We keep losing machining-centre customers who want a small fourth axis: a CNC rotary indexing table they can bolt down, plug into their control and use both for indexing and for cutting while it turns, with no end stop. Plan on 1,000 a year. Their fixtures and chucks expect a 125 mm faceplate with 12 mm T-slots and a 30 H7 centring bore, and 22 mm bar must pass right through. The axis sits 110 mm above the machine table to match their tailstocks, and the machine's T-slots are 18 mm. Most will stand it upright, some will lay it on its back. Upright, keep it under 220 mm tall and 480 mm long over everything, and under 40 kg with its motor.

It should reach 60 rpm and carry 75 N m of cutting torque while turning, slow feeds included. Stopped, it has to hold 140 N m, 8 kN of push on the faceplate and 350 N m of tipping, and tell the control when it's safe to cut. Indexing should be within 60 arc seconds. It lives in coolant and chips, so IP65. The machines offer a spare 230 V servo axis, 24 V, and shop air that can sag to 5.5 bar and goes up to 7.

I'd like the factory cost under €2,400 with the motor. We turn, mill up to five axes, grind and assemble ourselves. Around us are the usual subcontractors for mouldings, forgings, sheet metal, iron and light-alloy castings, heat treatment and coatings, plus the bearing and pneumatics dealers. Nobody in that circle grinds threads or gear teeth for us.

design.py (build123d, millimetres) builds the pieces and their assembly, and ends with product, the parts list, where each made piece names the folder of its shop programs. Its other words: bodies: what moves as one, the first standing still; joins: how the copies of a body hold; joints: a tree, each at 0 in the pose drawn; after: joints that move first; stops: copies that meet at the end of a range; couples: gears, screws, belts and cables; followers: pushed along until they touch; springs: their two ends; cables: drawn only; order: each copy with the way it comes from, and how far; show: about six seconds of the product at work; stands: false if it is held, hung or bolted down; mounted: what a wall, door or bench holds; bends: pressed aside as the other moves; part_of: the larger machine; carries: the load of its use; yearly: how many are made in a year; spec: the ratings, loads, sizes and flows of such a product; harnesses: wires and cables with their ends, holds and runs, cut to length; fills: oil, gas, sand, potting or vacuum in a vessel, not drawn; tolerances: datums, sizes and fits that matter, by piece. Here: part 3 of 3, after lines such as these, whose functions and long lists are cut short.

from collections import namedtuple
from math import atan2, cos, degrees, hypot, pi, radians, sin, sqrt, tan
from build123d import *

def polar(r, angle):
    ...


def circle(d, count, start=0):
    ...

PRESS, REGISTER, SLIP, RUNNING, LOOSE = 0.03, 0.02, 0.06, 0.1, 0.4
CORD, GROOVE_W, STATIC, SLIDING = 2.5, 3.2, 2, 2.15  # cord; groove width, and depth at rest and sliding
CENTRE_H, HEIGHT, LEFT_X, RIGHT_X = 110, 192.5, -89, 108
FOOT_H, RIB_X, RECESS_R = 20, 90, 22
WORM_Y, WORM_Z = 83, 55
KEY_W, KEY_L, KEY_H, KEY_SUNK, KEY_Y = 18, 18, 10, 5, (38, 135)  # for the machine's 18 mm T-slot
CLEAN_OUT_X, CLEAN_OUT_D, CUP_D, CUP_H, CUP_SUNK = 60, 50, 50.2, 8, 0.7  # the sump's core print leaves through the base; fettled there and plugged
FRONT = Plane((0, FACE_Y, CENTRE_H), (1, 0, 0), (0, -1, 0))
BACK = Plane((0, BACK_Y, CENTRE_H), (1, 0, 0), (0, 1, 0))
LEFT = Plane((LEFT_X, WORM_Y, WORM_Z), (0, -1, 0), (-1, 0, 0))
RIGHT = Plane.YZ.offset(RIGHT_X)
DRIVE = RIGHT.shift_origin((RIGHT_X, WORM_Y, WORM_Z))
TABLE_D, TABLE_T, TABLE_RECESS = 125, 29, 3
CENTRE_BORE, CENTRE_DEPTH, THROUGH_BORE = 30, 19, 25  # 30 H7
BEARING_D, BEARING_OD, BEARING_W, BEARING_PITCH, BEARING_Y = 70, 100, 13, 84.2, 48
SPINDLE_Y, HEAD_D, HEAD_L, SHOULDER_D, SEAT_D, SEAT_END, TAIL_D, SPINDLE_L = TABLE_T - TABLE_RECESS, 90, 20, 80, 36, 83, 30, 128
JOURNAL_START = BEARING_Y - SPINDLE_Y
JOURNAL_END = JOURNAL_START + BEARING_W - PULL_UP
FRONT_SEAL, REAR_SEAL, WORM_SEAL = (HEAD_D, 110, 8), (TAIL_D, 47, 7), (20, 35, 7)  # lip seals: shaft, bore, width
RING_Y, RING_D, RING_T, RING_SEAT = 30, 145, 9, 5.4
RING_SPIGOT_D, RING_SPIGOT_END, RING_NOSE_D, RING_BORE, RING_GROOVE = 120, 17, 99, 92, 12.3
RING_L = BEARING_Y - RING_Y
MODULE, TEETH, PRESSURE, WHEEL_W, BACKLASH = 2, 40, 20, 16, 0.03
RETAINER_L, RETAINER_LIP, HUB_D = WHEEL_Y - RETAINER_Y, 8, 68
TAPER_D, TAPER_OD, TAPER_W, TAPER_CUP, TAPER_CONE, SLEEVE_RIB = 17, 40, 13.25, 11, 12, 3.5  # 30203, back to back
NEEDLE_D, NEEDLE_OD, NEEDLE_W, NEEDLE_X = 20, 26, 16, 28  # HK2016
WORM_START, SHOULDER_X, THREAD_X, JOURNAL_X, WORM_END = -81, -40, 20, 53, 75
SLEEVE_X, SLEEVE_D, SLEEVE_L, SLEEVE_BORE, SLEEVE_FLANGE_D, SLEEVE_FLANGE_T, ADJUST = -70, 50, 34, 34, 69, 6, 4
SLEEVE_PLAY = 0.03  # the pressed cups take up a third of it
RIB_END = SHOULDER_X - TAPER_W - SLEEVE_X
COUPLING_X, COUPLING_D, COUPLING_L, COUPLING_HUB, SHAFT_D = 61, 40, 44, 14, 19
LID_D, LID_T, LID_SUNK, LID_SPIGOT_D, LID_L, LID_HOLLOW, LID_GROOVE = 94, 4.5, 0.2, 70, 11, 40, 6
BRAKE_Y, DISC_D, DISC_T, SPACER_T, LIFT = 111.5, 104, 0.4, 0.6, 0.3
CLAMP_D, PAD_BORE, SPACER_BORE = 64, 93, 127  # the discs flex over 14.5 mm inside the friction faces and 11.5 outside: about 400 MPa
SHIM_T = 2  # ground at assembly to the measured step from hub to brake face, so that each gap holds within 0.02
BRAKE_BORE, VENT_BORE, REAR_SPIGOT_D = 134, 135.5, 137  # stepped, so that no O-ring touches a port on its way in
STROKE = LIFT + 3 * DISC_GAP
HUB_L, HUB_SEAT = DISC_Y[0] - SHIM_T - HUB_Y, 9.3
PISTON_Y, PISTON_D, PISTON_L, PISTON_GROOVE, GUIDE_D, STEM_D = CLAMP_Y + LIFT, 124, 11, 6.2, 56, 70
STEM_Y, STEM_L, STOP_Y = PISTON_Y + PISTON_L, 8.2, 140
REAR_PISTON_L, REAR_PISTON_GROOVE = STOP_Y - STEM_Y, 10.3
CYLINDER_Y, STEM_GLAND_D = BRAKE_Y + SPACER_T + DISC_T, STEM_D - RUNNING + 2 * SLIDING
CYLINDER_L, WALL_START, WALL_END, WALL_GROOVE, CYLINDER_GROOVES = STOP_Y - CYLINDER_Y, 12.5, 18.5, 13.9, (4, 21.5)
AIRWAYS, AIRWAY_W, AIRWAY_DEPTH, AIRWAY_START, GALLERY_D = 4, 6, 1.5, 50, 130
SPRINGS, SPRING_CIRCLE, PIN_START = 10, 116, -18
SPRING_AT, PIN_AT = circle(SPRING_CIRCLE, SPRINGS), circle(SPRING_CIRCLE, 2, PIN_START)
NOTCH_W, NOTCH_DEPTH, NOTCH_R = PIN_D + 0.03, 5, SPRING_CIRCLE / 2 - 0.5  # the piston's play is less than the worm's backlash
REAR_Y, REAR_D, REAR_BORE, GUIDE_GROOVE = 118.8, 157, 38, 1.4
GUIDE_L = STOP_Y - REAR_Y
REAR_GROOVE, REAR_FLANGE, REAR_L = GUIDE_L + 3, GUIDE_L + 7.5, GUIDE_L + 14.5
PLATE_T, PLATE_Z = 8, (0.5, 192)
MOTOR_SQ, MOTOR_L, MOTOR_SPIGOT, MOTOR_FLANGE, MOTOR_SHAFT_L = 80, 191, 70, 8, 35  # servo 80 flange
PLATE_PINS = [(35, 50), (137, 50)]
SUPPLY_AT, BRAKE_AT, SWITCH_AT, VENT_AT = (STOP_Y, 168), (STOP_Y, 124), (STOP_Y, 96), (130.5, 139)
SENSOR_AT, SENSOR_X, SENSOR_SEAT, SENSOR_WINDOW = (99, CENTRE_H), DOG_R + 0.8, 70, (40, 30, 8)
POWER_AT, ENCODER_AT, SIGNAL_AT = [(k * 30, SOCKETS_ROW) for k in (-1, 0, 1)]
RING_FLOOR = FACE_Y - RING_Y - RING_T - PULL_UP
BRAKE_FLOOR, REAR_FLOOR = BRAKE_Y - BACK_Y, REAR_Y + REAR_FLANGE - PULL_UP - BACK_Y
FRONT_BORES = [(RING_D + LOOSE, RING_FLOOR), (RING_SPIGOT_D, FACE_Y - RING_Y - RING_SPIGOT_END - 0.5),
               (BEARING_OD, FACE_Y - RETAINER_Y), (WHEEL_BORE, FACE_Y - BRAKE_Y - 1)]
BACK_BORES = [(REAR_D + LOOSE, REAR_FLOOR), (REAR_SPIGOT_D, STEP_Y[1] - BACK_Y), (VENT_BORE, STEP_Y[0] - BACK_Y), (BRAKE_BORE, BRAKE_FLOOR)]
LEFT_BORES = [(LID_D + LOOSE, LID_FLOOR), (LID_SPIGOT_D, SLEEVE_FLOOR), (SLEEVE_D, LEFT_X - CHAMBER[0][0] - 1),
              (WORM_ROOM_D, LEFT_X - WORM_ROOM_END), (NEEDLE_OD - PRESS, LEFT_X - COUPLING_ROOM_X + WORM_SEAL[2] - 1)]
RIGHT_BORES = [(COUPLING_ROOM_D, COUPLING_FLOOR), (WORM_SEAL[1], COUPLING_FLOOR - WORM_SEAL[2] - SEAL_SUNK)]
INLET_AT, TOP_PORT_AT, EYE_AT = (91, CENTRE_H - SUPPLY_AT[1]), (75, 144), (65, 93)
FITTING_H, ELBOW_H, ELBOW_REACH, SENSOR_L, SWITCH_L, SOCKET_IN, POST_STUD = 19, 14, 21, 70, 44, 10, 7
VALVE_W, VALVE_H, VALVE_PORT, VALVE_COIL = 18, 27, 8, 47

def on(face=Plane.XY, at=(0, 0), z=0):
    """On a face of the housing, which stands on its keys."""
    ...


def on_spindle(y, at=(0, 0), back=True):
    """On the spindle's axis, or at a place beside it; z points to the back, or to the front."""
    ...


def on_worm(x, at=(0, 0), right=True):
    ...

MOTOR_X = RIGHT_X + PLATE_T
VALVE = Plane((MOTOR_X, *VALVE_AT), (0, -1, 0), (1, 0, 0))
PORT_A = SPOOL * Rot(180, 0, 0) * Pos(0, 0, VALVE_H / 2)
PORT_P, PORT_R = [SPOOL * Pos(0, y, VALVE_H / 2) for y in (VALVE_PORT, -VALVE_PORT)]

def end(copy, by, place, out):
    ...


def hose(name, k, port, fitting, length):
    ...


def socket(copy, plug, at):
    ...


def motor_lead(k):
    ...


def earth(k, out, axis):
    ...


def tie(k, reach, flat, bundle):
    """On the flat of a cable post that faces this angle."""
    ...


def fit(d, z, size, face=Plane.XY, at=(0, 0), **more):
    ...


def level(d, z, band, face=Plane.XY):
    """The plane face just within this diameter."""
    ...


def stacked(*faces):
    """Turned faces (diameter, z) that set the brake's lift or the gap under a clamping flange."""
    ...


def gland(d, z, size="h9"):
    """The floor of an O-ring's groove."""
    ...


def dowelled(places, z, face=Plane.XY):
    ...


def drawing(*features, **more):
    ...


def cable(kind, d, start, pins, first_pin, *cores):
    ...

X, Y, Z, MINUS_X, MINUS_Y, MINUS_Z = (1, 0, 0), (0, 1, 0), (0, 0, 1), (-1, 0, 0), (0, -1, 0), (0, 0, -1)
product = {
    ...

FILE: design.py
    "harnesses": [
        hose("Supply hose", 1, PORT_P, SUPPLY_AT, 110), hose("Brake hose", 2, PORT_A, BRAKE_AT, 120),
        # Fuses and overload trip are in the machine's servo drive. The plugs grip each jacket and screen; with the connector plate
        # lifted they and the hood's earth are undone, and the hood slides off. Each earth lug lies under its washer
        {"name": "Motor power", "after": "Earth screw-1",
         "ends": {"motor": motor_lead(0), "socket": socket("Power socket-1", "M17", POWER_AT),
                  "plate": earth(0, Y, X), "hood": earth(1, X, Y), "lid": earth(2, X, MINUS_Y)},
         "holds": {"tie": tie(0, 96, 0, 7), "earth tie": tie(0, 40, 120, 3)},
         "runs": [["motor", 49.2, "tie", 150, "socket"], ["socket", 100, "lid", 110, "hood", 170, "earth tie", 50, "plate"]],
         "wires": [["PE", a, b, "0.75 mm2 green-yellow"] for a, b in (("socket.4", "lid.1"), ("lid.1", "hood.1"), ("hood.1", "plate.1"))],
         "cables": [cable("4x0.75 screened cable", 6.9, "motor", "1234", 1, ("U", "brown", 4.5), ("V", "black", 4.5), ("W", "grey", 4.5), ("PE", "green-yellow", 0))]},
        {"name": "Encoder", "after": "Earth screw-1", "ends": {"motor": motor_lead(1), "socket": socket("Encoder socket-1", "M17", ENCODER_AT)},
         "holds": {"tie": tie(0, 90, 60, 5.2)}, "runs": [["motor", 92, "tie", 220, "socket"]],
         "cables": [cable("4x0.25 screened cable", 5.2, "motor", "1234", 1, ("+5V", "red", 0.2), ("GND", "black", 0.2), ("SD+", "blue", 0.02), ("SD-", "white", 0.02))]},
        {"name": "Signals", "after": "Earth screw-1",
         "ends": {"socket": socket("Signal socket-1", "M12 12", SIGNAL_AT),
                  "home": end("Home sensor-1", "M8 3", on(RIGHT, SENSOR_AT, SENSOR_X + SENSOR_L - RIGHT_X), X),
                  "switch": end("Pressure switch-1", "M8 4", on(RIGHT, SWITCH_AT, SWITCH_L), X),
                  "coil": {**end("Solenoid valve-1", "M8 3", on(VALVE, (VALVE_COIL, 0), VALVE_W), X), "keyed": "labelled, and by its length"}},
         "holds": {"tie": tie(1, 95, 0, 7)},
         "runs": [["socket", 130, "tie"], ["tie", 90, "home"], ["tie", 34, "switch"], ["tie", 140, "coil"]],
         "cables": [cable("3x0.14 cable", 3.2, "home", "134", 1, ("+24V", "brown", 0.05), ("0V", "blue", 0.05), ("HOME", "black", 0.02)),
                    cable("4x0.14 cable", 3.5, "switch", "1234", 4, ("+24V", "brown", 0.05), ("RELEASED", "white", 0.02), ("0V", "blue", 0.05), ("CLAMPED", "black", 0.02)),
                    cable("2x0.14 cable", 3, "coil", "43", 8, ("CLAMP", "black", 0.13), ("CLAMP RETURN", "blue", 0.13))]},
    ],
    "show": [{"move": {"worm": 90 * TEETH}, "seconds": 2.5}, {"move": {"brake": STROKE}, "seconds": 0.5},
             {"move": {"brake": 0}, "seconds": 0.5}, {"move": {"worm": 180 * TEETH}, "seconds": 2.5}],
    "stands": False,
    "mounted": ["Housing-1"],
    "part_of": "machining centre",
    "carries": [{"on": ["Faceplate-1"], "newtons": 500}],
    "fills": [{"in": "Housing-1", "of": "mineral oil", "litres": 0.5}],  # to the middle of the glass; 0.4 on its back, which keeps the breather clear
    "tolerances": {
        "Housing": drawing(
            fit(BEARING_OD, FRONT_BORES[2][1] + 5, "H7", FRONT, position=0.03, ra=0.8), level(BEARING_OD, FRONT_BORES[2][1], 0.02, FRONT),
            *[fit(d, floor + 10, "H7", LEFT, position=0.03, ra=0.8) for d, floor in LEFT_BORES[2::2]], level(BRAKE_BORE, BRAKE_FLOOR, 0.02, BACK),
            *[fit(d, floor + 2, "H8", face, ra=1.6) for face, rows in ((FRONT, FRONT_BORES[1:2]), (BACK, BACK_BORES[1:]), (LEFT, LEFT_BORES[1:2]), (DRIVE, RIGHT_BORES[1:]))
              for d, floor in rows],
            level(RING_D, RING_FLOOR, 0.03, FRONT), level(REAR_D, REAR_FLOOR, 0.03, BACK),
            fit(CLEAN_OUT_D, CUP_H / 2, "H8", at=(CLEAN_OUT_X, WORM_Y)), *dowelled(PLATE_PINS, -3, RIGHT), *dowelled(PIN_AT, BRAKE_FLOOR - 3, BACK),
            *[{"at": (side * KEY_W / 2, WORM_Y, KEY_SUNK / 2), "place": 0.02} for side in (-1, 1)],
            datums=[(RIB_X, WORM_Y, 0), (0, BEARING_Y + BEARING_W / 2, CENTRE_H)]),
        "Faceplate": drawing(fit(CENTRE_BORE, CENTRE_DEPTH / 2, "H7", ra=0.4), fit(HEAD_D, TABLE_T - 1, "H6", position=0.01),
                             level(TABLE_D, 0, 0.005), level(HEAD_D, SPINDLE_Y, 0.005)),
        "Spindle": drawing(*[fit(d, end - 3, size, position=0.01, ra=0.4) for d, end, size in (
            (HEAD_D - REGISTER, HEAD_L, "h5"), (BEARING_D, JOURNAL_END, "h5"), (SEAT_D - REGISTER, SEAT_END, "js5"), (TAIL_D, SPINDLE_L, "h8"))],
            level(HEAD_D, 0, 0.005), level(SHOULDER_D, JOURNAL_START, 0.005)),
        "Bearing retainer": drawing(fit(SEAT_D, RETAINER_LIP, "H8"), level(SHOULDER_D, 0, 0.01), level(HUB_D, RETAINER_L, 0.01)),
        "Worm wheel": drawing(fit(SEAT_D, WHEEL_W / 2, "H6"), level(HUB_D, 0, 0.01), level(HUB_D, WHEEL_W, 0.01)),
        "Brake hub": drawing(fit(SEAT_D, HUB_SEAT, "H8"), level(HUB_D, 0, 0.01), level(HUB_D, HUB_L, 0.01)),
        "Disc shim": drawing(level(CLAMP_D, 0, 0.005), level(CLAMP_D, SHIM_T, 0.005)),
        "Worm shaft": drawing(*[fit(d, end - 3, size, position=0.01, ra=0.2) for d, end, size in (
            (TAPER_D, SHOULDER_X, "js5"), (NEEDLE_D, JOURNAL_X, "h5"), (SHAFT_D, WORM_END, "h6"))]),
        "Worm sleeve": drawing(fit(SLEEVE_D - SLEEVE_PLAY, RIB_END, "h6"), *[fit(TAPER_OD - PRESS, z, "H6", position=0.01) for z in (3, SLEEVE_L - 3)]),
        "Worm cover": drawing(fit(LID_SPIGOT_D - RUNNING, LID_GROOVE - 1, "h8"), gland(LID_SPIGOT_D - 2 * STATIC, LID_GROOVE)),
        "Front ring": drawing(fit(RING_SPIGOT_D - SLIP, RING_GROOVE - 1, "h8"), fit(FRONT_SEAL[1], 3, "H8"),
                              gland(RING_SPIGOT_D - 2 * STATIC, RING_GROOVE), *stacked((RING_D, RING_T), (RING_NOSE_D, RING_L))),
        "Front piston": drawing(fit(PISTON_D - RUNNING, PISTON_GROOVE - 1, "h8"), fit(GUIDE_D, PISTON_L - 3, "H8", ra=0.8),
                                *[fit(NOTCH_W, NOTCH_DEPTH / 2, "JS9", at=at) for at in circle(2 * NOTCH_R, 2, PIN_START)],
                                gland(PISTON_D - 2 * SLIDING, PISTON_GROOVE), *stacked((DISC_D, 0), (STEM_D, PISTON_L))),
        "Rear piston": drawing(fit(PISTON_D - RUNNING, REAR_PISTON_L - 1, "h8"), fit(STEM_D - RUNNING, STEM_L / 2, "h8", ra=0.8),
                               gland(PISTON_D - 2 * SLIDING, REAR_PISTON_GROOVE), *stacked((STEM_D, 0), (PISTON_D, REAR_PISTON_L))),
        "Brake cylinder": drawing(fit(BRAKE_BORE - SLIP, WALL_START, "h8"), fit(VENT_BORE - SLIP, CYLINDER_L - 2, "h8"), fit(STEM_D, WALL_START + 1, "H8"),
                                  *[fit(PISTON_D, z, "H8", ra=0.8) for z in (3, CYLINDER_L - 3)], gland(STEM_GLAND_D, WALL_GROOVE, "H9"),
                                  *[gland(d - 2 * STATIC, z) for d, z in zip((BRAKE_BORE, VENT_BORE), CYLINDER_GROOVES)],
                                  *stacked((BRAKE_BORE, 0), (BRAKE_BORE, CYLINDER_L))),
        "Rear cover": drawing(fit(GUIDE_D - RUNNING, GUIDE_L / 2, "h8"), fit(REAR_SPIGOT_D - SLIP, REAR_FLANGE - 1, "h8"), fit(REAR_SEAL[1], REAR_L - 3, "H8"),
                              gland(GUIDE_D - 2 * SLIDING, GUIDE_GROOVE), gland(REAR_SPIGOT_D - 2 * STATIC, REAR_GROOVE),
                              *stacked((GALLERY_D, GUIDE_L), (REAR_D, REAR_FLANGE))),
        "Motor plate": drawing(fit(MOTOR_SPIGOT, PLATE_T / 2, "H7", at=(WORM_Y, WORM_Z), position=0.04), *dowelled(PLATE_PINS[:1], PLATE_T / 2)),
        "Base key": drawing(*[{"at": (side * (KEY_W - REGISTER) / 2, 0, -KEY_H / 2), "place": 0.005} for side in (-1, 1)]),
        "together": [["Worm wheel", other] for other in ("Spindle", "Bearing retainer", "Brake hub")],  # the wheel guides the last reamer for its dowels
    },
    "spec": {
        "size": [425, None, HEIGHT + KEY_H - KEY_SUNK], "grams": 37600, "volts": 230, "watts": 1200, "ip": 65, "rpm": 2670, "celsius": [5, 40],
        "mates": [["Faceplate-1", "T-slot 12", on_spindle(0, (50, 0)).position, MINUS_Y], ["Motor plate-1", "servo 80 input", on_worm(MOTOR_X).position, X],
                  ["Housing-1", "G1/4 port", on(BACK, INLET_AT).position, Y], ["Air inlet fitting-1", "push-in 8"]],
        "work": [{"drive": "worm", "by": "motor", "out": "table", "travel": 360 / TEETH, "newtons": 85000, "rated": 4000}],
        "loads": [{"on": "Faceplate-1", "newtons": 9700, "way": Y},
                  {"on": "Faceplate-1", "newtons": 7450, "way": MINUS_Y, "at": on_spindle(0, polar(55, 45)).position},  # 410 N m of tilt
                  {"joint": "table", "newton_metres": 85}, {"in": "Brake cylinder-1", "bar": 7}],
        "flows": [{"of": "air", "bar": 7, "in": on(BACK, INLET_AT, -10).position, "out": on(RIGHT, SUPPLY_AT, -8).position, "bore": 3},
                  {"of": "air", "bar": 7, "in": on(RIGHT, BRAKE_AT, -8).position, "out": on(RIGHT, SWITCH_AT, -9).position, "bore": 1}],
    },
}
